A rescue and security service needs a small four-wheeled unmanned ground vehicle, driven by radio, to look into dangerous places, carry supplies in and bring equipment out. It must turn on the spot in corridors. The service runs the vehicles itself and pays for every repair. Its own workshop must be able to change a worn tyre or a failed drive without opening the sealed body. The vehicle must set its own brakes when power or radio is lost. Two people lift it into a van. When a load needs the whole top, the camera must come off without tools. This is a premium product: availability counts for more than price, but price is still compared. About 100 are needed a year.

| Need | Target or limit |
|---|---|
| Payload on top | 150 kg |
| Own mass | at most 35 kg |
| Speed on level ground | at least 40 km/h |
| Power at the wheels, in bursts | 4 kW |
| Mixed use on one charge | 4 h |
| Charging | from the service's 48 V battery chargers |
| Slope, fully laden, load's centre 150 mm above the deck | climb 20°, and hold there without power |
| Stowed size | at most 1,000 x 750 x 500 mm |
| Clearance under the body's middle, 250 mm wide | at least 210 mm |
| Camera's height in use | at least 450 mm |
| Clear load surface, camera off | at least 450 x 300 mm |
| Water and dust | IP68 |
| Air temperature | -35 to +60 °C |

**Design reasoning**

**What turning on the spot costs**

I size for 190 kg laden, because I don't yet trust the 35 kg. Each wheel then carries 190 x 9.81 / 4 = 466 N.

Steered wheels come first to mind. A tyre 340 mm across and 100 wide, swung by 30°, reaches 170 sin 30° + 50 cos 30° = 128 mm from its middle instead of 50. That is 78 mm more room inboard of each wheel, plus a pivot and an actuator, and the vehicle still can't turn on the spot, which takes 46°. So the wheels are fixed and the sides run at different speeds.

The price is torque. The wheels stand 560 apart lengthwise and 545 across, so each contact lies 391 mm from the centre. At a grip of 0.8 each wheel must push 0.8 x 466 x 280 / 391 = 267 N, which is 45 N m at a radius of 170. That sets the drive's lasting torque. At 700 rpm the same wheel runs at 44.9 km/h.

**Getting torque to a wheel below the body**

The clearance puts the hull floor at 260, and the tyres put the axles at 170. Motors in the hull would need a chain or gear case down each leg, with turning shafts through a submersible wall. A motor in each hub needs only still cables through that wall, and a failed drive leaves with its wheel.

A direct drive is too weak. With a stator 135 across and 20 long, 45 N m asks for 79 kPa of shear in the air gap (45 / (2π x 0.0675² x 0.02)), far too much for a sealed hub without liquid cooling. Through a 6:1 planetary set (sun 24, ring 144, planets standing still) the motor gives 7.5 N m before losses, at about 13 kPa. I buy a motor rated at 8 N m and 4,200 rpm, wound to reach that speed at 42 V, and gears rated at 70 N m against a peak of 65.

A spring-applied brake of 10 N m sits before the gears and holds 60 N m at the wheel. A brake on the wheel itself would have to be six times as strong.

The axle is fixed and hollow, of hardened 42CrMo4. The rim runs on a 6905 inboard and a 6001 outboard, with the tyre's middle plane between them. The rim is also the motor's shell. Three phase leads and one signal lead pass through the axle, up the leg and into a keyed M32 plug on the hull's side, so no cable turns. At the axle's seat, wheel load and the side force of a spot turn at a grip of 0.7 make 466 x 0.0935 + 227 x 0.17 = 82 N m. Over the collar's 20 mm radius that needs 4.1 kN of clamping, which is little for the M14 screw. A steel torque plate holds the axle's flats, so the screw takes no drive torque.

**Springs or tyres**

Sprung arms would add pivots, seals and mass at four corners. I let the tyres do it: microcellular polyurethane foam with 20 windows between curved spokes. They can't puncture. Eighteen dogs in the bore carry the torque besides the adhesive. A worn tyre must be cut off and a new one bonded on, but the motor stays shut.

**Legs and body**

Each side is one arched plate of 7075, 20 mm thick, with both legs in it, so there is no bolted joint between leg and side. In the same turn the ground pushes 227 N sideways, and the moment at the lower hull bolt is 466 x 0.1065 + 227 x 0.277 = 113 N m. The solid spine, 30 x 20, alone sees 57 MPa. Twist, corners and the bolt's hole raise that to an estimated 100, against roughly 160 that the alloy endures. A spine 24 wide would see 125, too near that. The rest of the leg is pocketed.

Between the plates hangs a welded hull of 5052 sheet, 2 mm thick but for a 3 mm rim. Cross tubes through it take the frames' M8 screws, so wheel loads pass from side to side without bending sheet. At 100 a year, laser cutting, bending and welding need no tools of their own. The larger metal parts are milled or turned, the covers vacuum-formed and the lamp and camera housings printed. The covers need simple one-sided moulds, and only the tyre and the deck mat pay for two-part ones.

The 48 V, 15 Ah pack lies in a well 21 mm below the floor. On the flat floor, the distribution block above it would reach 365 mm, and the deck's underside is at 359.

The deck closes the hull: 8 mm 6061, milled from below to a skin of 1.8 with cross ribs 8 wide. With 1,500 N over the mat, one rib takes 195 N and 12.3 N m across 330 mm, which gives 98 MPa. Its ten screws stand outside the gasket and enter the side frames.

**Seeing, and staying low**

A fixed post is simplest, and with its lens at 450 mm it would just fit the stowed limit, at 475. I prefer 500 for a longer view over grass and rubble, and then the head reaches 525. The post therefore folds outward by hand. Folded, the head's top is at 449 and its tip 310 from the middle, inside the tyres' 322. Sprung friction holds fold and tilt, and a magnet helps when upright. The camera lead bends round the fold axis. The whole mast stands on two dowels and a push-on plug, held by one lever.

**Power and stopping**

4 kW at 85 % from a pack sagging to 42 V draws 112 A. The pack gives 120, the fuse is 125, and each of four drive boards draws at most 28. The boards shed heat through soft pads into the floor. A chopper takes braking energy that a full or cold pack can't. The stop button opens the contactor and the brakes' release line separately, and at a standstill either alone closes all four brakes. At speed the turning motors can feed the boards behind an open contactor, so there the release line must do it.

**Building and mending**

The hull is welded, coated and leak-tested first. Sockets, lamps and side frames follow, then the finished hubs, the electronics, deck and mast, then the side covers and tyres. To change a drive, the workshop takes out 18 screws, lifts the side cover 7.5 mm and drops it out between the axles. It then pulls the motor plug, draws the cap from the leg's inner face and undoes one M14 screw. The hull stays sealed.

**Check against the brief**

- Payload 150 kg: on even ground deck and legs hold by calculation, the deck with 98 MPa against a yield of about 240; the legs' fatigue margin, an estimated 100 MPa against 160, is to be tested. Not shown on rough ground: two diagonal wheels can carry 932 N each, and a turn then brings the legs to about 200. How often that happens, and how much thicker the spine must be, has to be worked out.
- Own mass 35 kg: missed. My sum is about 40 kg without cables. The four wheels with their drives make up some 25 kg of it, the price of gears and brakes in every hub. Stepped planets, for a higher gear ratio round the same axle, must allow smaller motors and brakes, but at 4 x 2.13 = 8.5 kg in all these can't give up 5 kg and the cables' weight alone, so other parts must get lighter too. Which ones, and whether the gears fit the hub and the motors stay cool enough, has to be worked out.
- Speed: met by calculation, about 44 km/h on a loaded tyre. Motors wound for 48 V would fall to 44 x 42 / 48 = 38.5 on a pack sagging to 42 V, so these are wound for full speed at 42 V, and on a full pack the controller holds them to 4,200 rpm. The winding takes a seventh more phase current, at the peak 105 x 48 / 42 = 120 A, which is all that the motor plugs are rated for, and is to be tested.
- Power: to be tested. The motors are rated at 4 x 1 kW, but on a pack at 42 V the boards' 28 A each give 4 kW at the wheels only if 85 % of it arrives there. At that rate the pack is empty in about eight minutes.
- 4 h: to be tested. 720 Wh lasts 4 h only if the mean draw stays at 180 W.
- Charging: open. It works from 48 V chargers that suit lithium-ion packs, with a lead to the vehicle's M12 charge socket; whether the service's do has to be asked.
- Slope: met by calculation. At 20° the pull needed is 1,864 sin 20° = 638 N. With the common centre of mass about 460 up, the upper wheels keep 352 N and grip with 246 at 0.7; the lower pair pulls 529 lasting. The lower brakes hold 706 N. Tipping comes near 31°, so a taller load lowers the limit. In a fast turn it tips at 272 / 460 = 0.59 g, before the tyres slide, and across a slope of 20° already at 0.59 cos 20° - sin 20° = 0.21 g. So the controller keeps turns to 0.15 g, reckoned from the speeds of the two sides: at 40 km/h the radius is at least 84 m. That is to be tested.
- Stowed size: met, 900 x 645 x 449.
- Clearance: met, 239 over a width of 306, less about 3 mm of tyre sink. The legs beside it reach down to 122.
- Camera height: met, 500.
- Load surface: met, 502 between the hand slots' rounded edges by 348 at the waist.
- IP68: to be tested, once depth and time are agreed with the service. The deck's foam gasket has no screws along its two ends, and I watch it most.
- Temperature: to be tested. I estimate windings near 150 °C in air of 60, against 180 for their class. The pack isn't shown to stand it: common lithium-ion cells stop at about 60, so it needs cells rated higher or cooling. At -35 its heater film must warm it first, and that draw has to be worked out.
- Workshop repair: met for a hub with its motor and for a tyre, though a tyre needs adhesive and curing time. Missed for a failed drive board, which lies in the hull under the deck. The boards must move to sealed cases outside the hull; room, cooling and mass have to be worked out.
- Turning on the spot: met by calculation up to a grip of 0.8, which takes the lasting 45 N m of a peak of 65, and where the leg's moment rises from 113 to 122 N m. The tyres sweep a circle 1.11 m across.
- Brakes on a loss: met for power at a standstill, as springs close them. On a loss of power at speed, or 0.3 s without radio, the controller must open the contactor and drop the release line as well; that is to be tested at full speed.
- Camera off without tools: met, one lever.
- Lifting by two: missed at 20 kg each; the hand slots serve once the mass is down to 35 kg.
- Price: not costed; that has to be done before release.

The model that follows doesn't have four changes yet: the lighter drives and other parts, the drive boards outside the hull, the thicker spines in the legs, and a pack that stands air of 60 °C. All four hold up its release. The weight comes first, with the tests of the legs and of the limit in turns, because people could be hurt.

design.py (build123d, millimetres) builds the pieces and their assembly, and ends with product, the parts list, where each made piece names the folder of its shop programs. Its other words: bodies: what moves as one, the first standing still; joins: how the copies of a body hold; joints: a tree, each at 0 in the pose drawn; holds_by: the pair that keeps a setting, or hand, or load; stops: copies that meet at the end of a range; couples: gears, screws, belts and cables; rolls: how it runs on the floor; cables: drawn only; order: each copy with the way it comes from, and how far; show: about six seconds of the product at work; along: threaded on before the wire is fixed; carries: the load of its use; yearly: how many are made in a year; spec: the ratings, loads, sizes and flows of such a product; drives: what moves each axis; tools: tool points with their payload; unit: two parts of one bought reducer or screw. Part 1 of 4:

FILE: design.py
"""Four-wheeled unmanned ground vehicle: skid-steered on four geared and braked hub motors, nose toward -x."""
import math
from functools import cache

from build123d import *


# ---------------------------------------------------------------- main sizes
WIDTH = 645
WHEEL_X = 280  # half the wheelbase
TYRE_D, TYRE_W = 340, 100
AXLE_Z = TYRE_D / 2
DECK_Z, DECK_T = 367, 8
HULL_X, HULL_Y = 252, 156  # half length, half width
HULL_TOP = DECK_Z - DECK_T
FLOOR_Z = 260
FRAME_T = 20
FRAME_Y = HULL_Y + FRAME_T
BOTH = (-1, 1)
UP = (Align.CENTER, Align.CENTER, Align.MIN)
DOWN = (Align.CENTER, Align.CENTER, Align.MAX)

# ISO metric coarse threads: pitch, clearance hole, countersink for ISO 10642
PITCH = {3: 0.5, 4: 0.7, 5: 0.8, 6: 1, 8: 1.25, 14: 2}
CLEAR = {3: 3.4, 4: 4.5, 5: 5.5, 6: 6.6, 8: 9, 14: 15}
SINK = {3: 7.2, 4: 9.2, 5: 11.4}
EDGE = 0.5  # lead-in chamfers
BREAK = 0.3  # on the open edges of pieces too long for the tumbler
BOND = 0.05  # glue line

# ---------------------------------------------------------------- tyre
RIM_R, TREAD_R = 85, 165  # the lands that carry the tyre, and its outside between the bars
BARS, BAR_FOOT, BAR_TOP = 34, 16, 11
WINDOWS, WINDOW_SPAN, WINDOW_R = 20, 9.3, 3  # span in degrees
WINDOW_EDGE = [(92.5, 95), (127, 97.5), (157, 103)]  # radius and angle along a spoke
TYRE_BEVEL = (88, 2)  # radius and depth of the bore's mouth
TYRE_DRAFT = 1  # from the middle to each face
TYRE_STRETCH, TYRE_DENSITY = 3, 0.4  # on the radius; g/cm3 of microcellular polyurethane of 70 Shore A
DOGS, DOG_W, DOG_H, DOG_R, DOG_ROOT_R, DOG_PLAY = 18, 14, 9, 3.2, 79, 0.2  # notches in the rim, for the dogs in the tyre's bore

# ---------------------------------------------------------------- hub motor; z runs outboard from the side frame's outer face
RIM_END = WIDTH / 2 - FRAME_Y
TYRE_MID = RIM_END - TYRE_W / 2
CUP_R, CUP_Z, CUP_ROUND = 75, 106, 2
DISC_R, DISC_T, BOSS_R, BOSS_H = 43, 4, 12, 2
HUB_SCREWS, HUB_SCREW_R = 6, 34
COVER_Z, COVER_T = 33, 2.5
RIM_START = COVER_Z + COVER_T
DISH_T, DISH_LIP, DISH_RIBS, DISH_RIB_W = 1.5, 3.5, 3, 1.5  # ribs between lip and collar carry the tyre
RIM_FACE = CUP_Z - DISH_T
WEB_T, RIM_WALL, SPIGOT_R, RIM_BORE_R, LEDGE_R, RIM_WELL = 2, 1.5, 81, 80, 73, (51.5, 87)  # the wall is thinned from inside
PILOT_R, PILOT_END = 17, 108.3  # closed over the outboard bearing
HUB_SPOKE_W, HUB_T, HUB_TAP, HUB_DRILL = 10, 10, 7.6, 8.8  # spokes on the web keep the hub screws' holes blind
RIM_POCKET_R, RIM_CORNER_R, GEAR_BOSS_R = 77, 8.5, 3.2  # the ledge is milled away between the ring gear's screws
SPIGOT_STEP, RING_Z, SPIGOT_END = 43.3, 46.5, 51  # the cover's spigot steps down to its O-ring, which so passes the rim's screw holes untouched
RIM_SCREWS, RIM_SCREW_Z = 6, 40.5  # radial M3
COVER_HUB_R, COVER_HUB_END, COVER_WALL_R, COVER_RIB, COVER_RIB_END, COVER_POCKET_R = 25, 48.5, 76.5, 4, 45, 8.5
WINDING_ROOM = (70, 41)  # the ribs are lower inside this radius
HUB_VENT, HUB_VENT_AT = (6, 0.75), (38, 30)  # its thread, and radius and angle on the cover
SEAL, SEAL_Z = (30, 40, 7), 26  # DIN 3760, with a sprung lip each way
SEAL_LEAD = (1.35, 2.9)  # the track's lead-in to DIN 3760: from 27.3 across, at 25 degrees
BEARING_IN, BEARING_IN_Z = (25, 42, 9), 36  # 6905, locating
BEARING_OUT, BEARING_OUT_Z = (12, 28, 8), 98  # 6001, floating
ROTOR_BEARINGS, ROTOR_BEARING_Z = [(17, 26, 5), (15, 24, 5)], (64, 74)  # 6803, locating, and 6802
SEAT_IN_R, SEAT_OUT_R = (BEARING_IN[1] - 0.03) / 2, (BEARING_OUT[1] - 0.02) / 2  # P7, so that the turning rings stay tight in hot aluminium
BORE_CLIP, SHAFT_CLIP = (44.5, 1.75), (23.9, 1.2)  # DIN 472 and DIN 471: groove diameter, thickness
STATOR_R, STATOR_BORE_R, STACK, STACK_Z = 67.5, 47, 20, 50
SLOTS, TOOTH_W, TIP_W, TIP_T, YOKE_T, COIL_GAP, END_TURN = 24, 7.5, 15, 2.5, 4, 0.4, 6
MAGNETS, MAGNET_W, MAGNET_T, AIR_GAP, ROTOR_R = 20, 16, 2.5, 0.5, 75
STACK_END = STACK_Z + STACK
CARRIER_Z = BEARING_IN_Z + BEARING_IN[2]
CARRIER_NOSE_R, CARRIER_NOSE_END, CARRIER_HUB_R, CARRIER_WEB_Z, CARRIER_LIP, CLIP_Z = 15, 47.3, 19, 53, 1.5, 60
CARRIER_WINDOW, CARRIER_WINDOW_R = [(19.5, 9), (40, 16)], 4.5  # for the leads; the rest of the web leads the stator's heat to the axle
KEY, KEY_Z, KEY_DEPTH, HUB_KEY_DEPTH = (6, 14), 52.5, 3.5, 2.8  # DIN 6885; it takes only the torque of motor and brake, before the gears
BRAKE_R, BRAKE_BORE_R, BRAKE_Z, BRAKE_SCREWS, BRAKE_SCREW_R = 43.5, 18, 58, 3, 39
BRAKE_SEAT, BRAKE_DISC_Z, BRAKE_DISC_T, BRAKE_GAP, BRAKE_END = 67, (69.5, 72.7), 1.5, 0.1, 76.5
LINING = (27, 35)  # four faces of these radii, pressed by 270 N of springs, give 10 N m at a friction of 0.3
BELL_WALL, BELL_START, BELL_Z, BELL_T, BELL_WINDOWS, BELL_SPOKES, BELL_SPOKE_W = 1.5, 53, 77.5, 2.5, (30, 66), 4, 12
MODULE, SUN_TEETH, RING_TEETH, PLANETS, GEAR_Z, GEAR_W = 1, 24, 144, 3, 82, 8  # the planets stand still, and the ring turns the wheel
SUN_HEX, SUN_PILOT_R, SUN_FLANGE_R, SUN_FLANGE_T, SUN_SCREW_R, SHIELD_Z = 30, 17.5, 26, 3, 22, 81
LEDGE_Z, SPIDER_T, GEAR_SCREWS, GEAR_SCREW_R, GEAR_EAR_T, GEAR_TAP, GEAR_DRILL = 90.5, 3.2, 6, 76.3, 8, 7, 8.5
PLATE_W, PLATE_R, PLATE_T, PLATE_SUNK, PLATE_SCREW, PLATE_WALL = 46, 6.5, 5, 2, 17, 3  # torque plate
PLATE_TOP = PLATE_T - PLATE_SUNK
STUB_R, STUB_FLATS, STUB_Z, COLLAR_R, COLLAR_T, AXLE_HEX = 12, 19, -1.5, 20, 4, 13  # axle
AXLE_SCREW, AXLE_THREAD_END, AXLE_BORE, AXLE_BORE_END, AXLE_BORE_TIP = 14, 15.5, 11, 59, 61
LEAD_SLOTS, LEAD_SLOT_R, NOTCH_Z = [(10, 25, 11), (44, 59, 9)], 3.2, 49.5  # ways for the motor's leads: from, to and width
LEAD_D, LEAD_OFFSET, LEAD_TURN_Z = 3.7, 2.2, (20.5, 54.2)  # four leads in the axle's bore, and where they turn out of it
LEAD_SEAL_BORE, LEAD_SEAL_Z, LEAD_SEAL_RIB_D, LEAD_SEAL_RIBS = 12, (30, 40), 12.6, 3  # a rubber insert seals them in a reamed seat, against a shoulder
CAP_R, CAP_H = 12, 3
CAP_BORE_R, CAP_BORE_DEEP, CAP_SPIGOT = 11, 12, 3.7
CAP_LEAD, CAP_LEAD_ANGLE = 1.2, 20  # the bore's lead-in to ISO 3601-2, wider than the free O-ring

# ---------------------------------------------------------------- side frame and side cover; y is the height
LEG_R, LEG_FRONT, LEG_BACK = 48, 63, 50  # end radius, slopes of the two edges
LEG_ANGLE = 56
ARCH_Z, KNEE_R, FRAME_BEVEL = 265, 20, 2
RAIL, RIB, HIP_RIB_W, FRAME_FLOOR, POCKET_R = 3.5, 3, 6, 2, 5.5
SPINE, SPINE_AHEAD, BOLT_RIB = 30, 6, 16  # solid from the axle to the lower bolt, which it passes so far ahead, and on to the upper, for the bending and twist of a skid turn
BOLT_BOSS_R, SCREW_BOSS_R, DECK_BOSS_R, POST_X = 10, 5, 7, 205
BOLT_SINK_D, BOLT_SINK = 14, 9
SCREW_INSET, TOP_PITCH, BOTTOM_PITCH, LEG_PITCH = 6.5, 61, 60, 67.5
LOW_SCREW, COVER_LIFT = 95, 7.5  # the cover's last screw is reached through a window of the tyre; lifted so far, the cover drops out between the axles
COVER_SEAM = 1  # between the side cover and the leg covers, behind the tyres
BULGE, BULGE_INSET, BULGE_DRAFT, TRIM = 20, 13, 15, 0.5
FLANGE_T, SKIN = 2.95, 2.7  # what forming leaves of a 3 mm sheet
COVER_HOLE, COVER_TAP, COVER_DRILL, PLATE_TAP, PLATE_DRILL, DECK_TAP, DECK_DRILL = 5, 6.4, 7.5, 8.5, 10, 10, 12

# ---------------------------------------------------------------- hull
SHEET, BEND_R = 2, 2
CHIN_X, CHIN_Z = 240, 284
WELL_X, WELL_Y, WELL_Z = 80, 136, 239  # the battery's well under the floor
WELL_LAP_X, WELL_GAP = 128, 0.2
WELL_TOP_X = WELL_X + FLOOR_Z + SHEET - WELL_Z
HULL_RIM_T, HULL_RIM_W = 3, 13
GASKET_T, GASKET_GAP = 6, 4  # closed-cell foam, free and fitted
WALL_TOP = HULL_TOP - GASKET_GAP - HULL_RIM_T
FLOOR_TOP = FLOOR_Z + SHEET
TUBE_D, TUBE_HOLE, TUBE_SINK, TUBE_WALL, TUBE_THREAD, TUBE_DRILL = 14, 14.2, 17.5, 4, 16, 20
TUBES = [(s * x, z) for s in BOTH for x, z in ((228, 277), (236, 339))]
MOTOR_SOCKET_UP, MOTOR_SOCKET, MOTOR_SOCKET_BACK, VENT_AT = 183, 32, 16, (0, 296)  # up the leg from the axle, thread, and depth in the hull
PLUG_TOP, PLUG_NECK = 7, 25  # the angled plug's height over the frame, and its reach toward the axle
PANEL_Z, STOP_LEAD_Z = 308, 296  # controls on the rear wall
PANEL = {"power": (-36, 19.2), "payload": (-63, 16.2), "charge": (36, 16.2), "antenna": (63, 6.5)}  # y and hole
STOP_X, SHELF_Z, SHELF = 318, 310, (84, 36, 24)  # the stop button faces up on a shelf, clear behind the deck's edge

# ---------------------------------------------------------------- deck
DECK_CORNERS = [(298, 65, 12), (265, 203, 10), (116, 214, 16), (96, 177, 16)]  # x, y, radius
DECK_ROUND, DECK_UNDER_ROUND = 3, 2
HANDLE_X, HANDLE_W, HANDLE_Y, HANDLE_CUT, HANDLE_R = 254, 27, 70, 13, 5.5
DECK_PITCH, DECK_ROW = 112, 165
DECK_SCREWS = [(k * DECK_PITCH, s * DECK_ROW) for s in BOTH for k in range(-2, 3)]
DECK_CELLS, DECK_CELL, DECK_RIB, DECK_SKIN, DECK_POCKET_R = (8, 3), (60, 96.5), (8, 3.5), 1.8, 6.5  # the thick ribs span from side to side
DECK_RAIL, DECK_SCREW_BOSS_R, HANDLE_ROOT = 4.5, 8, 14  # what stays solid along the edge, round a screw and beside a handle
MAT_Y, MAT_BASE, MAT_RIB_H, MAT_RIB_W, MAT_PITCH, MAT_FIRST, MAT_RIBS, MAT_R = 78, 2, 2, 16, 29.5, 16, 8, 8

# ---------------------------------------------------------------- lamps; x runs out from the hull's end wall
LAMP_OUTLINE = [(77, 358.5), (94, 303), (175, 325.5), (175, 358.5)]  # y, z
LAMP_DEEP, LAMP_RAKE, LAMP_R, LENS_INSET = 36, 14, 6, 3
LENS_T, LAMP_WALL, LAMP_BACK = 2, 5, 4
LAMP_RELIEF = 1  # the back stands clear of the side frame's end, and seats on the hull alone
LAMP_HOLE_Y, LAMP_HOLE_Z, LAMP_SCREW_GAP, LAMP_WIRE_HOLE = 117, 327, 15, 10  # the hole passes the lead's plug
LAMP_GASKET, LAMP_GASKET_T, LAMP_RECESS, GROMMET_D = (44, 22), 3, 2.4, 13
LAMP_BOARD, LAMP_BOARD_AT, LAMP_BOARD_HOLE, LAMP_PORT = (72, 20), (54, -16, -8), 20, (0, -5.5)

# ---------------------------------------------------------------- mast; x and y from the post's axis
MAST_X, MAST_Y = -197, -159
MAST_PLATE, MAST_PLATE_T, MAST_PLATE_CUT = (-33, 60, -36, 63), 7, 7  # x0, x1, y0, y1
MAST_PLATE_BEVEL, MAST_PLATE_NOSE = 2, 5
LEVER_AT = (45, -24)
FOOT, FOOT_T, FOOT_STEP, FOOT_INSET, FOOT_R = (-15, 26, -35, 14), 10, 4, 2, 3
FOOT_Z = DECK_Z + MAST_PLATE_T + FOOT_T
FOLD_Y, FOLD_H, LUG_R, LUG_X, LUG_BORE = -25, 15, 10, (-8, 18), 13
LUG_SLOT, TONGUE_T, FRICTION_T, TONGUE_RELIEF = (1, 8.5), 5.5, 1.6, (13.5, 10.5)
SHOULDER, THRUST_T, SPRINGS, SPRING_H = (6, 12), 2.5, 3, 0.8  # on the fold screw; each disc spring is 1 high when free
FOOT_SCREWS, FOOT_TAP, FOOT_DRILL = [(-3, -22), (11, -22)], 8.5, 11  # from under the plate
MAST_DOWELS, DOWEL, DOWEL_IN = [(-20, -26), (45, -6)], (4, 12), 5  # they locate the plate, and the lever alone holds it down
CATCH_R, CATCH_H, KEEPER_T = 10, 6, 3  # the magnet that holds the mast upright, and its counterplate
MAST_WIRE_AT, MAST_WIRE_Z, MAST_WIRE_HOLE = (20.5, -27), 17, 5  # behind the lug the lead bends round the fold axis, so that folding pulls none out
LEAD_BUSH = (4.2, MAST_WIRE_HOLE - 2 * BOND)  # bore and outside
WIRE_GROOVE, WIRE_SLOT, MAST_PLUG_AT, MAST_PLUG = 4, 6, (0, 47), (13, 4.5)  # under the plate
KNUCKLE_R, KNUCKLE_H, WAIST_H = 14, 28, 2
SOCKET_R, SOCKET_H, SET_SCREW_Z, TANG_WIRE_X, TANG_WIRE_D = 10, 18, 10, 7, 4.5
TANG_SLOT_X, TANG_SLOT_W, LEAD_BOW = 4.5, 5, (-3.5, 44, 50)  # the lead bends in a slot behind the tilt screw, and its slack lies in a bow in the knuckle: x, and the heights of its S-bend
POST_Z = FOOT_Z + KNUCKLE_H + WAIST_H
POST_R, POST_H, NECK_R, NECK_H, TILT_H = 15, 27, 12, 3.5, 43
TILT_HOLE, TANG_T, TANG_TOP, TILT = 6.2, 10, 9.3, 30  # the tang's corners stop the head at that tilt
TILT_Z = POST_Z + TILT_H
HEAD_R, HEAD_H, HEAD_X, HEAD_ROUND, CHEEK_Y, CHEEK_R = 25, 43, 18.5, 4, 12.6, 12
BEZEL_R, BEZEL_DEEP, LENS_RING_R, GLASS_R = 20, 1.5, 13, 10.5
GLASS_T, TANG_ROOM, BACK_R, BACK_T, ROOM_R, BACK_SCREW_R = 2, 14, 21.5, 3.5, 15, 17.8
CAMERA_W, CAMERA_X, CAMERA_LENS_R, MOUTH_H, MOUTH_R, POTTING_H = 19, (-15, -3, 9), 7, 4, 12, 9.5
TILT_SPRINGS, WASHER_T = 2, 1.6  # under the tilt screw's head
CAMERA_LEAD_D, HEAD_ANTENNA, HEAD_ANTENNA_Y = 3, (12, 0.8, 14), 12.5  # two coaxial cores, and the antenna beside the camera

# ---------------------------------------------------------------- electrics
BOARD_T, STANDOFF_H, STANDOFF_D, STANDOFF_THREAD, STUD_L, EAR_T = 1.6, 8, 4.2, 4, 12, 3
BATTERY, PAD, PAD_T, PAD_GAP = (150, 260, 72), (140, 20), 6, 4  # eight foam strips, on all six sides: free and fitted thickness
BATTERY_Z = WELL_Z + SHEET + PAD_GAP
BATTERY_TOP = BATTERY_Z + BATTERY[2]
BATTERY_STOP_X, BATTERY_STOP_Z, PAD_Y = BATTERY[0] / 2 + PAD_GAP, (243, 266), (100, 62)
BRIDGE_Z, BRIDGE_T, BRIDGE_X, BRIDGE_Y, BRIDGE_LIP = BATTERY_TOP + PAD_GAP, 1.5, 105, 75, (90, 14)
BRIDGE_TOP = BRIDGE_Z + BRIDGE_T
BRIDGE_STUDS = [(sx * 119, sy * 55) for sx in BOTH for sy in BOTH]
BRIDGE_WINDOW = (110, 26)
DRIVE_BOARD, DRIVE_AT, THERMAL_PAD, THERMAL_PAD_Y = (88, 106), (175, 91), (80, 32), 24.5
THERMAL_PAD_T = 7.5  # its free thickness; the board squeezes it on the floor
DRIVE_LIFT, DRIVE_SLIDE = 10, 7  # a drive board is lifted so far, and drawn so far inward from under the motor's socket and the rear panel
CONTROL_BOARD, CONTROL_AT = (96, 72), (-48, -34)
BOARD_INSET = 4.5
# sockets on the boards
PHASE_PITCH, PHASE_TERMINAL_H, PIN_ROWS, PIN_PITCH, PIN_HOLE = 26, 7, 4, 2.54, 1.5  # the phases' press-fit terminals, and their pins
DRIVE_PORTS = {"motor": (0, 46.5), "hall": (-38, -20), "power": (0, -45), "bus in": (-25, -47), "bus out": (25, -47)}
CONTROL_PORTS = {"supply": (-42, 14), "front bus": (-42, -8), "rear bus": (42, 15), "stop": (42, -2), "coil": (42, -16), "radio": (-22, 30), "battery": (0, 30), "payload": (22, 30),
                 "front left lamp": (-30, -30), "front right lamp": (-10, -30), "rear right lamp": (10, -30), "rear left lamp": (30, -30)}
POWER_LANE, SIGNAL_LANE, WINDOW_LANE = 348, 355, 291  # heights at which the cables run
# units on two studs: middle, half the stud spacing along y, body
CONVERTER = ((-160, 0), 33, (61, 54, 13))
CHOPPER = ((-206, 0), 33, (28, 54, 44))
CONTACTOR = ((160, 0), 27, (38, 40, 44))
FUSE = ((201, 0), 33, (24, 54, 20))
RADIO = ((-48, 39), 26, (84, 40, 16))
BUS_BLOCK = ((58, 0), 66, (40, 117, 18))
BUS_ROWS = {name: k - 2.5 for k, name in enumerate(("rear left wheel", "front left wheel", "feed", "chopper", "front right wheel", "rear right wheel"))}
TERMINAL_H, CONVERTER_TERMINAL, CONTACTOR_TERMINAL, FUSE_TERMINAL, CHOPPER_TERMINAL, BUS_TERMINAL_X, BUS_PITCH = 4, (24, 16), 10, 16, 9, 10, 19


# ================================================================ helpers
def polar(r, angle):
    return r * math.cos(math.radians(angle)), r * math.sin(math.radians(angle))


def shifted(point, length, angle):
    dx, dy = polar(length, angle)
    return point[0] + dx, point[1] + dy


def placed(place, point):
    spot = (place * Pos(*point)).position
    return spot.X, spot.Y


def both_ways(points):
    """The points and their mirror images in x."""
    return [*points, *[(-x, y) for x, y in reversed(points) if x]]


def outline(points, plane=Plane.XY):
    """A closed outline; a corner is (x, y) or (x, y, radius)."""
    with BuildSketch(plane) as sketch:
        with BuildLine():
            Polyline(*[p[:2] for p in points], close=True)
        make_face()
        for p in points:
            if len(p) > 2:
                fillet(sketch.vertices().sort_by_distance(p[:2])[0], p[2])
    return sketch.sketch


def turned(profile):
    """A solid of revolution about z through (r, z)."""
    with BuildPart() as part:
        revolve(outline(profile, Plane.XZ), Axis.Z)
    return part.part


def ring(bore, outside, high, z=0):
    return turned([(bore / 2, z), (outside / 2, z), (outside / 2, z + high), (bore / 2, z + high)])


def tapped_hole(size, thread, drilled):
    """A blind thread with its tap drill, down from the origin."""
    core = round(size - PITCH[size] + 0.01, 1) / 2
    return turned([(0, 0), (size / 2, 0), (size / 2, -thread), (core, -thread), (core, -drilled), (0, -drilled)])


def sector_pockets(r0, r1, count, rib, radius, start=0):
    with BuildSketch() as pockets:
        Circle(r1)
        Circle(r0, mode=Mode.SUBTRACT)
        with PolarLocations(r1 / 2, count, start):
            Rectangle(r1 + 2, rib, mode=Mode.SUBTRACT)
        fillet(pockets.vertices().filter_by(lambda v: abs(math.sin(math.radians((math.degrees(math.atan2(v.Y, v.X)) - start) * count / 2))) < 0.6), radius)
    return pockets.sketch


def hexagon(across, z):
    with BuildSketch(Plane.XY.offset(z)) as shape:
        RegularPolygon(across / 2, 6, major_radius=False)
    return shape.sketch


def spots_round(r, count, start=0):
    return [polar(r, start + 360 / count * k) for k in range(count)]


def corner_holes(size):
    return [(sx * (size[0] / 2 - BOARD_INSET), sy * (size[1] / 2 - BOARD_INSET)) for sx in BOTH for sy in BOTH]


def stud_pair(unit):
    (x, y), half, _ = unit
    return [(x, y - half), (x, y + half)]


# ================================================================ wheel
def tyre_window():
    lead = [polar(r, a) for r, a in WINDOW_EDGE]
    trail = [polar(r, a - WINDOW_SPAN) for r, a in WINDOW_EDGE]
    with BuildSketch(Plane.XY.offset(TYRE_W / 2)) as window:
        with BuildLine():
            ThreePointArc(*lead)
            RadiusArc(lead[2], trail[2], WINDOW_EDGE[2][0])
            ThreePointArc(*trail[::-1])
            RadiusArc(trail[0], lead[0], -WINDOW_EDGE[0][0])
        make_face()
        fillet(window.vertices(), WINDOW_R)
    with BuildPart() as core:
        extrude(window.sketch, TYRE_W / 2, dir=(0, 0, -1), taper=TYRE_DRAFT)
    return core.part


def tyre_tread():
    with BuildSketch() as tread:
        Circle(TREAD_R)
        flank = (BAR_FOOT - BAR_TOP) / 2 / (AXLE_Z - TREAD_R)
        bar = outline([(TREAD_R - 1, -BAR_FOOT / 2 - flank), (AXLE_Z + 1, flank - BAR_TOP / 2), (AXLE_Z + 1, BAR_TOP / 2 - flank), (TREAD_R - 1, BAR_FOOT / 2 + flank)])
        with PolarLocations(0, BARS, -90):
            add(bar)
        Circle(AXLE_Z, mode=Mode.INTERSECT)
    return tread.sketch


DOG_TURN = 180 / DOGS


def dog_outline(play, stretch=0):
    """A notch of the rim on +x, or the dog that lies in it."""
    root, half = DOG_ROOT_R - stretch, DOG_W / 2 - play
    return outline([(root, -half, DOG_R), (RIM_R + 1, -half), (RIM_R + 1, half), (root, half, DOG_R)])


def make_tyre():
    """A tread band on curved spokes of its whole width, drawn as moulded; it is stretched over rim and dish and bonded to both, and driven by the dogs in its bore."""
    bore, half = RIM_R - TYRE_STRETCH, TYRE_W / 2
    mouth = half - TYRE_BEVEL[1]
    with BuildPart() as dog:
        extrude(dog_outline(DOG_PLAY, TYRE_STRETCH), DOG_H / 2 - DOG_PLAY, taper=TYRE_DRAFT)
    window = tyre_window()
    with BuildPart() as tyre:
        extrude(tyre_tread(), half, taper=TYRE_DRAFT)
        add(turned([(0, 0), (bore, 0), (bore + mouth * math.tan(math.radians(TYRE_DRAFT)), mouth), (TYRE_BEVEL[0], half), (0, half)]), mode=Mode.SUBTRACT)
        with PolarLocations(0, WINDOWS):
            add(window, mode=Mode.SUBTRACT)
        with PolarLocations(0, DOGS):
            add(dog.part)
        mirror(about=Plane.XY)
    return tyre.part


WELL_R = RIM_R - RIM_WALL
HUB_Z, DOG_Z, DOG_END = RIM_FACE - HUB_T, TYRE_MID - DOG_H / 2, TYRE_MID + DOG_H / 2
BEARING_OUT_END = BEARING_OUT_Z + BEARING_OUT[2]
RIM_RECESS = (11.5, BEARING_OUT_END + 0.7)  # clears the bearing's inner ring
RIM_BORE = [(SPIGOT_R + 0.6, RIM_START), (SPIGOT_R, RIM_START + 1.2), (SPIGOT_R, SPIGOT_STEP + 0.2), (RIM_BORE_R, RING_Z - 0.3), (RIM_BORE_R, LEDGE_Z), (LEDGE_R, LEDGE_Z), (LEDGE_R, HUB_Z)]
RIM_SEAT = [(SEAT_OUT_R + EDGE, HUB_Z), (SEAT_OUT_R, HUB_Z + 1), (SEAT_OUT_R, BEARING_OUT_END), (RIM_RECESS[0], BEARING_OUT_END)]
RIM_NOSE = [(PILOT_R - EDGE, PILOT_END), (PILOT_R, PILOT_END - EDGE), (PILOT_R, RIM_FACE), (DOG_ROOT_R - EDGE, RIM_FACE), (DOG_ROOT_R, RIM_FACE - EDGE), (DOG_ROOT_R, DOG_END), (RIM_R - 1, DOG_END), (RIM_R, DOG_END - 1)]
RIM_SCREW_PLACES = [Rot(0, 0, 360 / RIM_SCREWS * k) * Pos(RIM_R, 0, RIM_SCREW_Z) * Rot(0, 90, 0) for k in range(RIM_SCREWS)]
HUB_SCREW_SPOTS, GEAR_SCREW_SPOTS = spots_round(HUB_SCREW_R, HUB_SCREWS), spots_round(GEAR_SCREW_R, GEAR_SCREWS)
RIM_TAP, RIM_DRILL = 5.1, 6.5  # depths in the cover's spigot


def rim_pocket():
    """The room behind the web, between the hub's spokes and the bosses of the ring gear's screws."""
    with BuildSketch() as hub:
        with PolarLocations(HUB_SCREW_R / 2, HUB_SCREWS):
            SlotCenterToCenter(HUB_SCREW_R, HUB_SPOKE_W)
        fillet(hub.vertices().sort_by_distance((0, 0))[:HUB_SCREWS], RIM_CORNER_R)
    with BuildSketch() as pocket:
        Circle(RIM_POCKET_R)
        with PolarLocations(GEAR_SCREW_R, GEAR_SCREWS):
            Circle(GEAR_BOSS_R, mode=Mode.SUBTRACT)
        fillet(pocket.vertices(), RIM_CORNER_R)
        add(hub.sketch, mode=Mode.SUBTRACT)
    return pocket.sketch


def make_rim():
    """Rim and motor shell in one; it stays shut when the tyre is changed."""
    with BuildPart() as rim:
        add(turned([*RIM_BORE, *RIM_SEAT, RIM_RECESS, (0, RIM_RECESS[1]), (0, PILOT_END), *RIM_NOSE, (RIM_R, RIM_START)]))
        add(ring(2 * LEDGE_R, 2 * WELL_R, RIM_WELL[1] - RIM_WELL[0], RIM_WELL[0]), mode=Mode.SUBTRACT)
        extrude(Pos(0, 0, LEDGE_Z) * rim_pocket(), RIM_FACE - WEB_T - LEDGE_Z, dir=(0, 0, 1), mode=Mode.SUBTRACT)
        with BuildSketch(Plane.XY.offset(DOG_Z)):
            with PolarLocations(0, DOGS, DOG_TURN):
                add(dog_outline(0))
        extrude(amount=DOG_H, mode=Mode.SUBTRACT)
        with Locations(*[(x, y, RIM_FACE) for x, y in HUB_SCREW_SPOTS]):
            add(tapped_hole(4, HUB_TAP, HUB_DRILL), mode=Mode.SUBTRACT)
        with Locations(*[Location((x, y, LEDGE_Z), (180, 0, 0)) for x, y in GEAR_SCREW_SPOTS]):
            add(tapped_hole(3, GEAR_TAP, GEAR_DRILL), mode=Mode.SUBTRACT)
        with Locations(*RIM_SCREW_PLACES):
            CounterSinkHole(CLEAR[3] / 2, SINK[3] / 2, RIM_R - SPIGOT_R + 1, 90)
    return rim.part


DISH_HOLE_R, DISH_SEAT_R, DISH_START = PILOT_R + 0.5, DOG_ROOT_R + 0.08, DOG_END + DOG_PLAY
DISH_CUP = [(CUP_R + 0.8, RIM_END), (CUP_R, RIM_END - 0.8), (CUP_R, CUP_Z, CUP_ROUND), (DISH_HOLE_R, CUP_Z)]
DISH_OUTSIDE = [(RIM_R - 1, RIM_END), (RIM_R, RIM_END - 1), (RIM_R, RIM_END - DISH_LIP)]
DISH_COLLAR = [(RIM_R - 2.5, DISH_START), (RIM_R, DISH_START + 3), (RIM_R, CUP_Z)]
DISH_RIB_PITCH = (RIM_END - DISH_LIP - CUP_Z + DISH_RIB_W) / (DISH_RIBS + 1)
DISH_GROOVES = [(CUP_Z + k * DISH_RIB_PITCH, CUP_Z + (k + 1) * DISH_RIB_PITCH - DISH_RIB_W) for k in range(DISH_RIBS + 1)]
DISH_SEAT = [(DISH_SEAT_R + EDGE, DISH_START), (DISH_SEAT_R, DISH_START + EDGE), (DISH_SEAT_R, RIM_FACE), (DISH_HOLE_R, RIM_FACE)]


def make_wheel_dish():
    """Its lip, ribs and collar carry the tyre's outer half, and the collar shuts the dogs in."""
    with BuildPart() as dish:
        add(turned([*DISH_CUP[::-1], *DISH_OUTSIDE[:-1], *DISH_COLLAR[-2::-1], *DISH_SEAT]))
        for z0, z1 in DISH_GROOVES:
            add(ring(2 * (CUP_R + DISH_T), 2 * RIM_R, z1 - z0, z0), mode=Mode.SUBTRACT)
        with Locations(*[(x, y, CUP_Z) for x, y in HUB_SCREW_SPOTS]):
            Hole(CLEAR[4] / 2, DISH_T)
    return dish.part


COVER_SPIGOT_R, COVER_LAND_R, COVER_THROAT_R = SPIGOT_R - 0.03, RIM_BORE_R - 0.07, SEAL[1] / 2 - 1
RING_GROOVE = (RIM_BORE_R - 1.6, 2.7)  # root radius and width for an O-ring 156 x 2
COVER_FACE = [(COVER_HUB_R, SEAL_Z), (COVER_HUB_R + 2, COVER_Z), (RIM_R - 0.8, COVER_Z), (RIM_R, COVER_Z + 0.8), (RIM_R, RIM_START)]
COVER_BACK = [(COVER_LAND_R - EDGE, SPIGOT_END), (COVER_LAND_R, SPIGOT_END - 1), (COVER_LAND_R, SPIGOT_STEP), (COVER_SPIGOT_R - 0.3, SPIGOT_STEP), (COVER_SPIGOT_R, SPIGOT_STEP - EDGE), (COVER_SPIGOT_R, RIM_START), (RIM_R, RIM_START)]
COVER_BEARING_BORE = [(COVER_WALL_R, SPIGOT_END), (COVER_WALL_R, COVER_HUB_END), (SEAT_IN_R + EDGE, COVER_HUB_END), (SEAT_IN_R, COVER_HUB_END - EDGE), (SEAT_IN_R, BEARING_IN_Z), (COVER_THROAT_R, BEARING_IN_Z)]
COVER_SEAL_BORE = [(SEAL[1] / 2 + 0.4, SEAL_Z), (SEAL[1] / 2, SEAL_Z + 1), (SEAL[1] / 2, SEAL_Z + SEAL[2]), (COVER_THROAT_R, SEAL_Z + SEAL[2])]


def cover_pockets():
    return sector_pockets(COVER_HUB_R, COVER_WALL_R, RIM_SCREWS, COVER_RIB, COVER_POCKET_R)


def make_motor_cover():
    with BuildPart() as cover:
        add(turned([*COVER_FACE, *COVER_BACK[-2::-1], *COVER_BEARING_BORE, *COVER_SEAL_BORE[::-1]]))
        with BuildSketch(Plane.XZ):  # grooves for the O-ring and the circlip, and room for the windings
            with Locations((RING_GROOVE[0], RING_Z)):
                Rectangle(3, RING_GROOVE[1], align=Align.MIN)
            with Locations((0, CARRIER_Z)):
                Rectangle(BORE_CLIP[0] / 2, BORE_CLIP[1] + 0.1, align=Align.MIN)
            with Locations((COVER_HUB_R, COVER_RIB_END)):
                Rectangle(COVER_WALL_R - COVER_HUB_R, COVER_HUB_END - COVER_RIB_END, align=Align.MIN)
            with Locations((COVER_HUB_R, WINDING_ROOM[1])):
                Rectangle(WINDING_ROOM[0] - COVER_HUB_R, COVER_HUB_END - WINDING_ROOM[1], align=Align.MIN)
        revolve(axis=Axis.Z, mode=Mode.SUBTRACT)
        extrude(Pos(0, 0, RIM_START) * cover_pockets(), COVER_RIB_END - RIM_START, dir=(0, 0, 1), mode=Mode.SUBTRACT)
        with Locations(*[place * Pos(0, 0, COVER_SPIGOT_R - RIM_R) for place in RIM_SCREW_PLACES]):
            add(tapped_hole(3, RIM_TAP, RIM_DRILL), mode=Mode.SUBTRACT)
        with Locations((*polar(*HUB_VENT_AT), RIM_START)):
            Hole(HUB_VENT[0] / 2, COVER_T)
    return cover.part


DISC_TOP = CUP_Z + DISC_T
DISC_FACE = [(BOSS_R - EDGE, DISC_TOP + BOSS_H), (BOSS_R, DISC_TOP + BOSS_H - EDGE), (BOSS_R, DISC_TOP), (DISC_R - 1, DISC_TOP), (DISC_R, DISC_TOP - 1), (DISC_R, CUP_Z)]
DISC_BORE = [(PILOT_R + EDGE, CUP_Z), (PILOT_R + 0.05, CUP_Z + EDGE), (PILOT_R + 0.05, PILOT_END + 0.2)]


def make_hub_disc():
    """Clamps the dish on the rim."""
    with BuildPart() as disc:
        add(turned([(0, DISC_TOP + BOSS_H), *DISC_FACE, *DISC_BORE, (0, DISC_BORE[-1][1])]))
        with Locations(*[(x, y, DISC_TOP) for x, y in HUB_SCREW_SPOTS]):
            Hole(CLEAR[4] / 2, DISC_T)
    return disc.part


SHANK_R, SHAFT_R = SEAL[0] / 2, BEARING_IN[0] / 2
AXLE_END, HEX_END = BEARING_OUT_END, BEARING_OUT_Z - EDGE
AXLE_SEATS = [  # radius, inboard and outboard end; the 6803 is bonded on its seat
    (BEARING_OUT[0] / 2, HEX_END, AXLE_END), (ROTOR_BEARINGS[1][0] / 2, ROTOR_BEARING_Z[1] - EDGE, HEX_END), (ROTOR_BEARINGS[0][0] / 2 - 0.015, ROTOR_BEARING_Z[0], ROTOR_BEARING_Z[1] - EDGE),
    (ROTOR_BEARINGS[0][0] / 2 + 1.3, ROTOR_BEARING_Z[0] - 1, ROTOR_BEARING_Z[0]), (SHAFT_R, BEARING_IN_Z, ROTOR_BEARING_Z[0] - 1), (SHANK_R, PLATE_TOP + COLLAR_T, BEARING_IN_Z), (COLLAR_R, PLATE_TOP, PLATE_TOP + COLLAR_T)]
AXLE_LONG = [point for r, z0, z1 in AXLE_SEATS for inward, long in [SEAL_LEAD if r == SHANK_R else (0.4, EDGE)] for point in ((r - inward, z1), (r, z1 - long), (r, z0))]
AXLE_STUB = [(STUB_R - 0.03 - EDGE, STUB_Z), (STUB_R - 0.03, STUB_Z + EDGE), (STUB_R - 0.03, PLATE_TOP), (COLLAR_R, PLATE_TOP)]
AXLE_HOLLOW = [(AXLE_SCREW / 2, STUB_Z), (AXLE_SCREW / 2, AXLE_THREAD_END), (LEAD_SEAL_BORE / 2, AXLE_THREAD_END), (LEAD_SEAL_BORE / 2, LEAD_SEAL_Z[1]), (AXLE_BORE / 2, LEAD_SEAL_Z[1]),
               (AXLE_BORE / 2, AXLE_BORE_END), (0, AXLE_BORE_TIP)]
AXLE_FLATS, HEX_FLATS = STUB_FLATS - 0.06, AXLE_HEX - 0.08
LEAD_SPOTS = [(sx * LEAD_OFFSET, sy * LEAD_OFFSET) for sx in BOTH for sy in BOTH]


def lead_slots():
    with BuildSketch(Plane.YZ) as slots:
        for z0, z1, wide in LEAD_SLOTS:
            with Locations((0, (z0 + z1) / 2)):
                RectangleRounded(wide, z1 - z0, LEAD_SLOT_R)
    return slots.sketch


def make_axle():
    """Fixed and hollow; +x points up the leg. Its hexagon holds the planet carrier."""
    with BuildPart() as axle:
        add(turned([(0, AXLE_END), *AXLE_LONG, *AXLE_STUB[-2::-1], *AXLE_HOLLOW]))
        add(ring(SHAFT_CLIP[0], 2 * SHANK_R, SHAFT_CLIP[1] + 0.1, CLIP_Z), mode=Mode.SUBTRACT)
        with Locations(*[(0, s * (AXLE_FLATS / 2 + STUB_R / 2), PLATE_TOP) for s in BOTH]):
            Box(2 * STUB_R, STUB_R, PLATE_T, align=DOWN, mode=Mode.SUBTRACT)
        with BuildSketch(Plane.XY.offset(LEDGE_Z)):
            Circle(AXLE_HEX)
            RegularPolygon(HEX_FLATS / 2, 6, major_radius=False, mode=Mode.SUBTRACT)
        extrude(amount=HEX_END - LEDGE_Z, mode=Mode.SUBTRACT)
        extrude(lead_slots(), SHANK_R, mode=Mode.SUBTRACT)
        with BuildSketch(Plane.YZ.offset(KEY_DEPTH - SHAFT_R)):
            with Locations((0, KEY_Z)):
                SlotOverall(KEY[1], KEY[0], rotation=90)
        extrude(amount=-KEY_DEPTH, mode=Mode.SUBTRACT)
    return axle.part


CARRIER_R, CARRIER_BORE_R, CARRIER_CUP_R, CARRIER_BOSS_R = STATOR_BORE_R - BOND, SHAFT_R + 0.01, BRAKE_R + 0.05, BRAKE_BORE_R - EDGE
CARRIER_END, NOTCH_W = STACK_END + CARRIER_LIP, LEAD_SLOTS[1][2]
CARRIER_OUTSIDE = [(CARRIER_NOSE_R - 0.3, CARRIER_Z), (CARRIER_NOSE_R, CARRIER_Z + 0.3), (CARRIER_NOSE_R, CARRIER_NOSE_END), (CARRIER_HUB_R, CARRIER_NOSE_END), (CARRIER_HUB_R, CARRIER_WEB_Z),
                   (CARRIER_R - EDGE, CARRIER_WEB_Z), (CARRIER_R, CARRIER_WEB_Z + EDGE), (CARRIER_R, STACK_END), (CARRIER_R + CARRIER_LIP, STACK_END), (CARRIER_R + CARRIER_LIP, CARRIER_END)]
CARRIER_CUP = [(CARRIER_CUP_R + EDGE, CARRIER_END), (CARRIER_CUP_R, CARRIER_END - EDGE), (CARRIER_CUP_R, BRAKE_Z), (CARRIER_BOSS_R, BRAKE_Z), (CARRIER_BOSS_R, CLIP_Z), (CARRIER_BORE_R, CLIP_Z)]
BRAKE_SCREW_SPOTS = spots_round(BRAKE_SCREW_R, BRAKE_SCREWS, 180)


def carrier_window():
    return outline([(x, s * y, CARRIER_WINDOW_R) for s in BOTH for x, y in CARRIER_WINDOW[::-s]])


def make_stator_carrier():
    """The stator is bonded round it up to its lip, and the brake is screwed into its cup; it is set on the axle in heat paste."""
    with BuildPart() as carrier:
        add(turned([(CARRIER_BORE_R + EDGE, CARRIER_Z), *CARRIER_OUTSIDE, *CARRIER_CUP, (CARRIER_BORE_R, CARRIER_Z + EDGE)]))
        extrude(Pos(0, 0, CARRIER_WEB_Z) * carrier_window(), BRAKE_Z - CARRIER_WEB_Z, dir=(0, 0, 1), mode=Mode.SUBTRACT)
        with Locations((0, 0, CLIP_Z)):
            Box(CARRIER_HUB_R + 2, NOTCH_W, CLIP_Z - NOTCH_Z, align=(Align.MIN, Align.CENTER, Align.MAX), mode=Mode.SUBTRACT)
            Box(SHAFT_R + HUB_KEY_DEPTH, KEY[0], CLIP_Z - CARRIER_Z, align=(Align.MAX, Align.CENTER, Align.MAX), mode=Mode.SUBTRACT)
        with Locations(*[(x, y, BRAKE_Z) for x, y in BRAKE_SCREW_SPOTS]):
            Hole(1.5, BRAKE_Z - CARRIER_WEB_Z)
    return carrier.part


def make_stator_core():
    with BuildPart() as core:
        with BuildSketch(Plane.XY.offset(STACK_Z)):
            Circle(STATOR_BORE_R + YOKE_T)
            with PolarLocations(STATOR_R, SLOTS):
                Rectangle(STATOR_R - STATOR_BORE_R - 1, TOOTH_W, align=(Align.MAX, Align.CENTER))
                Rectangle(TIP_T, TIP_W, align=(Align.MAX, Align.CENTER))
            Circle(STATOR_R - 0.01, mode=Mode.INTERSECT)
            Circle(STATOR_BORE_R, mode=Mode.SUBTRACT)
        extrude(amount=STACK)
    return core.part


COIL_IN, COIL_OUT = STATOR_BORE_R + YOKE_T + 1, STATOR_R - TIP_T - 0.5


def make_stator_windings():
    """Each coil widens outward, and so fills its two half slots."""
    with BuildPart() as coil:
        for r in (COIL_IN, COIL_OUT):
            with BuildSketch(Plane.YZ.offset(r)):
                with Locations((0, STACK_Z + STACK / 2)):
                    SlotOverall(STACK + 2 * END_TURN, 2 * r * math.tan(math.pi / SLOTS) - COIL_GAP, rotation=90)
        loft(ruled=True)
        with Locations((COIL_IN, 0, STACK_Z)):
            Box(2 * STATOR_R, TOOTH_W, STACK, align=UP, mode=Mode.SUBTRACT)
    with BuildPart() as windings:
        with PolarLocations(0, SLOTS):
            add(coil.part)
        add(turned([(COIL_IN - 3, STACK_Z - 6), (COIL_IN + 1.5, STACK_Z - 6), (COIL_IN + 1.5, STACK_Z - 3), (COIL_IN - 3, STACK_Z - 3)]))  # jumpers from coil to coil
    return windings.part


HALL_Z = STACK_Z - END_TURN


def make_hall_board():
    # screw terminals for the leads, thermistor and three Hall sensors on the stator's inboard end
    with BuildPart() as board:
        with BuildSketch(Plane.XY.offset(HALL_Z)):
            with BuildLine():
                arc = CenterArc((0, 0), (COIL_IN - 4 + STATOR_R) / 2, -20, 40)
            SlotArc(arc, STATOR_R - COIL_IN + 4)
        extrude(amount=-BOARD_T)
        with Locations((0, 0, HALL_Z)):
            with PolarLocations(STATOR_R - 1.4, 3, -12, 24, endpoint=True):
                Box(1.6, 4, END_TURN, align=UP)
    return board.part

def make_magnet_ring():
    with BuildPart() as ring:
        with Locations((0, 0, STACK_Z)):
            Cylinder(ROTOR_R, STACK, align=UP)
            Cylinder(STATOR_R + AIR_GAP + MAGNET_T, STACK, align=UP, mode=Mode.SUBTRACT)
            with PolarLocations(STATOR_R + AIR_GAP, MAGNETS):
                Box(MAGNET_T + 0.5, MAGNET_W, STACK, align=(Align.MIN, Align.CENTER, Align.MIN))
    return ring.part


BELL_R, BELL_END = ROTOR_R + BELL_WALL, BELL_Z + BELL_T
BELL_BORE = [(ROTOR_R + EDGE, BELL_START), (ROTOR_R + BOND, BELL_START + EDGE), (ROTOR_R + BOND, STACK_END), (ROTOR_R - 1, STACK_END), (ROTOR_R - 1, BELL_Z), (SUN_PILOT_R + 0.01, BELL_Z), (SUN_PILOT_R + 0.01, BELL_END)]
SUN_SCREW_SPOTS = spots_round(SUN_SCREW_R, BELL_SPOKES, 45)


def bell_windows():
    return sector_pockets(*BELL_WINDOWS, BELL_SPOKES, BELL_SPOKE_W, 6, 45)


def make_rotor_bell():
    """Carries the magnet ring on the sun gear's flange; its spokes stir the air in the hub."""
    with BuildPart() as bell:
        add(turned([*BELL_BORE, (BELL_R, BELL_END), (BELL_R, BELL_START)]))
        extrude(Pos(0, 0, BELL_Z) * bell_windows(), BELL_T, dir=(0, 0, 1), mode=Mode.SUBTRACT)
        with Locations(*[(x, y, BELL_END) for x, y in SUN_SCREW_SPOTS]):
            CounterSinkHole(CLEAR[3] / 2, SINK[3] / 2, BELL_T, 90)
    return bell.part


def make_brake_body():
    # magnet with its springs and armature; a floating plate between the two discs and the counterplate, on three posts
    near, far = BRAKE_DISC_Z
    with BuildPart() as brake:
        add(ring(2 * BRAKE_BORE_R, 2 * BRAKE_R, near - BRAKE_GAP - BRAKE_Z, BRAKE_Z))
        for disc, end in ((near, far - BRAKE_GAP), (far, BRAKE_END)):
            start = disc + BRAKE_DISC_T + BRAKE_GAP
            add(ring(2 * LINING[0], 2 * BRAKE_R, end - start, start))
        with Locations(*[(x, y, BRAKE_END) for x, y in spots_round(BRAKE_SCREW_R, BRAKE_SCREWS)]):
            Cylinder(3, BRAKE_END - BRAKE_SEAT, align=DOWN)
        with Locations(*[(x, y, BRAKE_END) for x, y in BRAKE_SCREW_SPOTS]):
            CounterBoreHole(CLEAR[3] / 2, 3.5, BRAKE_END - BRAKE_SEAT, BRAKE_END - BRAKE_Z)
    return brake.part


def make_brake_disc():
    with BuildPart() as disc:
        with BuildSketch():
            Circle(LINING[1])
            RegularPolygon(SUN_HEX / 2 + 0.03, 6, major_radius=False, mode=Mode.SUBTRACT)
        extrude(amount=BRAKE_DISC_T)
    return disc.part


# the gears are drawn to their pitch circles
SUN_R, RING_R, RATIO = MODULE * SUN_TEETH / 2, MODULE * RING_TEETH / 2, RING_TEETH // SUN_TEETH
SUN_FLANGE_Z = BELL_Z - SUN_FLANGE_T


def make_sun_gear():
    """On a tube that takes the rotor's bearings inside and the brake's discs outside; its flange lies within the brake's counterplate."""
    (_, near, wide), (_, far, _) = ROTOR_BEARINGS
    start, end = ROTOR_BEARING_Z[0], ROTOR_BEARING_Z[1] + wide
    with BuildPart() as sun:
        extrude(hexagon(SUN_HEX, start), SUN_FLANGE_Z - start)
        add(turned([(0, SUN_FLANGE_Z), (SUN_FLANGE_R, SUN_FLANGE_Z), (SUN_FLANGE_R, BELL_Z), (SUN_PILOT_R, BELL_Z), (SUN_PILOT_R, SHIELD_Z), (SUN_R, SHIELD_Z), (SUN_R, GEAR_Z + GEAR_W), (0, GEAR_Z + GEAR_W)]))
        add(turned([(0, start), (near / 2 - 0.005, start), (near / 2 - 0.005, start + wide), (far / 2 - 0.005, start + wide), (far / 2 - 0.005, end), (far / 2 - 1.5, end), (far / 2 - 1.5, end + EDGE),
                    (8, end + EDGE), (8, GEAR_Z + GEAR_W), (0, GEAR_Z + GEAR_W)]), mode=Mode.SUBTRACT)
        with Locations(*[(x, y, BELL_Z) for x, y in SUN_SCREW_SPOTS]):
            Hole(1.5, SUN_FLANGE_T)
    return sun.part


def make_planet_carrier():
    """With its planets on their bearings."""
    r, orbit, top = (RING_R - SUN_R) / 2 - 0.1, (RING_R + SUN_R) / 2, GEAR_Z + GEAR_W
    planet = turned([(0, GEAR_Z), (10, GEAR_Z), (10, top - 2.5), (r - 3, top - 2.5), (r - 3, GEAR_Z), (r, GEAR_Z), (r, top), (5, top), (5, LEDGE_Z), (0, LEDGE_Z)])
    with BuildPart() as carrier:
        with BuildSketch(Plane.XY.offset(LEDGE_Z)):
            with PolarLocations(orbit / 2, PLANETS):
                SlotCenterToCenter(orbit, 22)
        extrude(amount=SPIDER_T)
        with PolarLocations(orbit, PLANETS):
            add(planet)
        add(turned([(0, LEDGE_Z), (11, LEDGE_Z), (11, HEX_END - 0.3), (8.4, HEX_END - 0.3), (8.4, HEX_END + 0.3), (0, HEX_END + 0.3)]))
        extrude(hexagon(AXLE_HEX, LEDGE_Z), BEARING_OUT_Z - LEDGE_Z, mode=Mode.SUBTRACT)
    return carrier.part


def make_ring_gear():
    """Its shield keeps the gears' grease off brake and motor."""
    with BuildPart() as gear:
        add(turned([(SUN_PILOT_R + 1, SHIELD_Z), (RING_R + 4, SHIELD_Z), (RING_R + 4, LEDGE_Z), (RING_R, LEDGE_Z), (RING_R, GEAR_Z - EDGE), (SUN_PILOT_R + 1, GEAR_Z - EDGE)]))
        with Locations(*[(x, y, LEDGE_Z) for x, y in GEAR_SCREW_SPOTS]):
            Cylinder(RIM_BORE_R - GEAR_SCREW_R - 0.03, GEAR_EAR_T, align=DOWN)
        with Locations(*[Location((x, y, SHIELD_Z), (180, 0, 0)) for x, y in GEAR_SCREW_SPOTS]):
            CounterBoreHole(CLEAR[3] / 2, 3.1, LEDGE_Z - GEAR_EAR_T - SHIELD_Z, LEDGE_Z - SHIELD_Z)
    return gear.part


PLATE_SCREW_SPOTS = [(s * PLATE_SCREW, s * PLATE_SCREW) for s in BOTH]


def axle_slot():
    with BuildSketch() as slot:
        Circle(STUB_R)
        Rectangle(3 * STUB_R, STUB_FLATS, mode=Mode.INTERSECT)
        with Locations(*[(sx * (math.sqrt(STUB_R**2 - STUB_FLATS**2 / 4) - 0.5), sy * (STUB_FLATS / 2 - 1.5)) for sx in BOTH for sy in BOTH]):
            Circle(2.2)  # reliefs for the axle's corners
    return slot.sketch


def make_torque_plate():
    with BuildPart() as plate:
        with BuildSketch():
            RectangleRounded(PLATE_W - 0.3, PLATE_W - 0.3, PLATE_R)
            add(axle_slot(), mode=Mode.SUBTRACT)
        extrude(amount=PLATE_T)
        with Locations(*[(x, y, PLATE_T) for x, y in PLATE_SCREW_SPOTS]):
            CounterSinkHole(CLEAR[4] / 2, SINK[4] / 2, PLATE_T, 90)
    return plate.part


CAP_OUTSIDE = [(CAP_BORE_R - 0.35, CAP_SPIGOT), (CAP_BORE_R - 0.05, CAP_SPIGOT - 0.3), (CAP_BORE_R - 0.05, 0), (CAP_R, 0), (CAP_R, 0.8 - CAP_H), (CAP_R - 0.8, -CAP_H)]
CAP_GROOVE = (CAP_BORE_R - 1.2, 2, 0.8)  # root radius, width and start for an O-ring 19 x 1.5


def make_axle_cap():
    """Its O-ring holds it in the leg."""
    with BuildPart() as cap:
        add(turned([(0, CAP_SPIGOT), *CAP_OUTSIDE, (0, -CAP_H)]))
        add(ring(2 * CAP_GROOVE[0], 2 * CAP_BORE_R, *CAP_GROOVE[1:]), mode=Mode.SUBTRACT)
    return cap.part


def make_lead_seal():
    """Its outside is drawn free, and its holes as the leads widen them; the leads draw back through it, so that stator and cover come off uncut."""
    (start, end), body = LEAD_SEAL_Z, LEAD_SEAL_BORE / 2 - 0.2
    pitch = (end - start) / LEAD_SEAL_RIBS
    ribs = [(r, start + (k + share) * pitch) for k in range(LEAD_SEAL_RIBS) for r, share in ((body, 0), (LEAD_SEAL_RIB_D / 2, 0.3), (LEAD_SEAL_RIB_D / 2, 0.7))]
    with BuildPart() as seal:
        add(turned([(0, start), *ribs, (body, end), (0, end)]))
        with Locations(*[(x, y, end) for x, y in LEAD_SPOTS]):
            Hole(LEAD_D / 2, end - start)
    return seal.part


# ================================================================ side frame and cover
AXLE_AT = (WHEEL_X, AXLE_Z)


def arch(inset, top_inset, radius):
    """The outline of a side, so far inside the frame's edge."""
    r, end_x, top, low = LEG_R - inset, HULL_X - inset, HULL_TOP - top_inset, ARCH_Z + inset
    reach = LEG_R * math.sin(math.radians(LEG_FRONT)) - inset  # from the axle to the leading edge
    toe = shifted(AXLE_AT, r, 90 - LEG_FRONT - math.degrees(math.acos(reach / r)))
    heel = shifted(AXLE_AT, r, 270 - LEG_BACK)
    knee = (end_x, toe[1] + (toe[0] - end_x) * math.tan(math.radians(LEG_FRONT)))
    hip = (heel[0] - (low - heel[1]) / math.tan(math.radians(LEG_BACK)), low)
    with BuildSketch() as side:
        with BuildLine():
            Polyline((0, top), (end_x, top), knee, toe)
            ThreePointArc(toe, shifted(AXLE_AT, r, -70), heel)
            Polyline(heel, hip, (0, low))
            mirror(about=Plane.YZ)
        make_face()
        for (x, y), size in (((end_x, top), radius), (knee, 8), (toe, 8), (hip, KNEE_R + inset)):
            fillet([side.vertices().sort_by_distance((s * x, y))[0] for s in BOTH], size)
    return side.sketch


HEEL_SCREW = shifted(AXLE_AT, LEG_R - SCREW_INSET, 270 - LEG_BACK)
TOE_SCREW = shifted((WHEEL_X + LEG_R, AXLE_Z), -SCREW_INSET, 90 - LEG_FRONT)
LEG_NODES = [shifted(HEEL_SCREW, LEG_PITCH, 180 - LEG_BACK), *[shifted(TOE_SCREW, k * LEG_PITCH, 180 - LEG_FRONT) for k in (1, 2)]]
LEG_SCREWS = [shifted(HEEL_SCREW, up, 180 - LEG_BACK) for up in (2 * LEG_PITCH, LOW_SCREW)]
COVER_SCREWS = [*[(k * TOP_PITCH, HULL_TOP - SCREW_INSET) for k in range(-4, 5)], *[(k * BOTTOM_PITCH, ARCH_Z + SCREW_INSET) for k in range(-2, 3)], *both_ways(LEG_SCREWS)]
LEG_COVER_SCREWS = [TOE_SCREW, *LEG_NODES[1:]]
LEG_PLACES = [Pos(-WHEEL_X, AXLE_Z) * Rot(0, 0, LEG_ANGLE), Pos(WHEEL_X, AXLE_Z) * Rot(0, 0, 180 - LEG_ANGLE)]
FRAME_COVER_SCREWS = [*COVER_SCREWS, *both_ways(LEG_COVER_SCREWS)]
FRAME_PLATE_SCREWS = [placed(leg, spot) for leg in LEG_PLACES for spot in PLATE_SCREW_SPOTS]
LOW_BOLT, TOP_BOLT = TUBES[2:]
TOP_NODE, LOW_NODE = (2 * TOP_PITCH, HULL_TOP - SCREW_INSET), (BOTTOM_PITCH, ARCH_Z + SCREW_INSET)
HIP_RIB = [(2 * BOTTOM_PITCH, ARCH_Z + HIP_RIB_W / 2), (POST_X, ARCH_Z + HIP_RIB_W / 2)]
SPINE_TOP = shifted(LOW_BOLT, SPINE_AHEAD, 90 - LEG_FRONT)
FRAME_RIBS = {  # of one half, by their width
    RIB: [(LOW_NODE, (TOP_PITCH, TOP_NODE[1])), (TOP_NODE, (POST_X - 45, HIP_RIB[0][1])), (LOW_BOLT, LEG_SCREWS[1]), (AXLE_AT, shifted(AXLE_AT, LEG_R, 315 - LEG_ANGLE)),
          (AXLE_AT, TOE_SCREW)],
    HIP_RIB_W: [HIP_RIB, (HIP_RIB[1], LOW_BOLT)],
    SPINE: [(AXLE_AT, SPINE_TOP)],
    BOLT_RIB: [(SPINE_TOP, TOP_BOLT)],
}
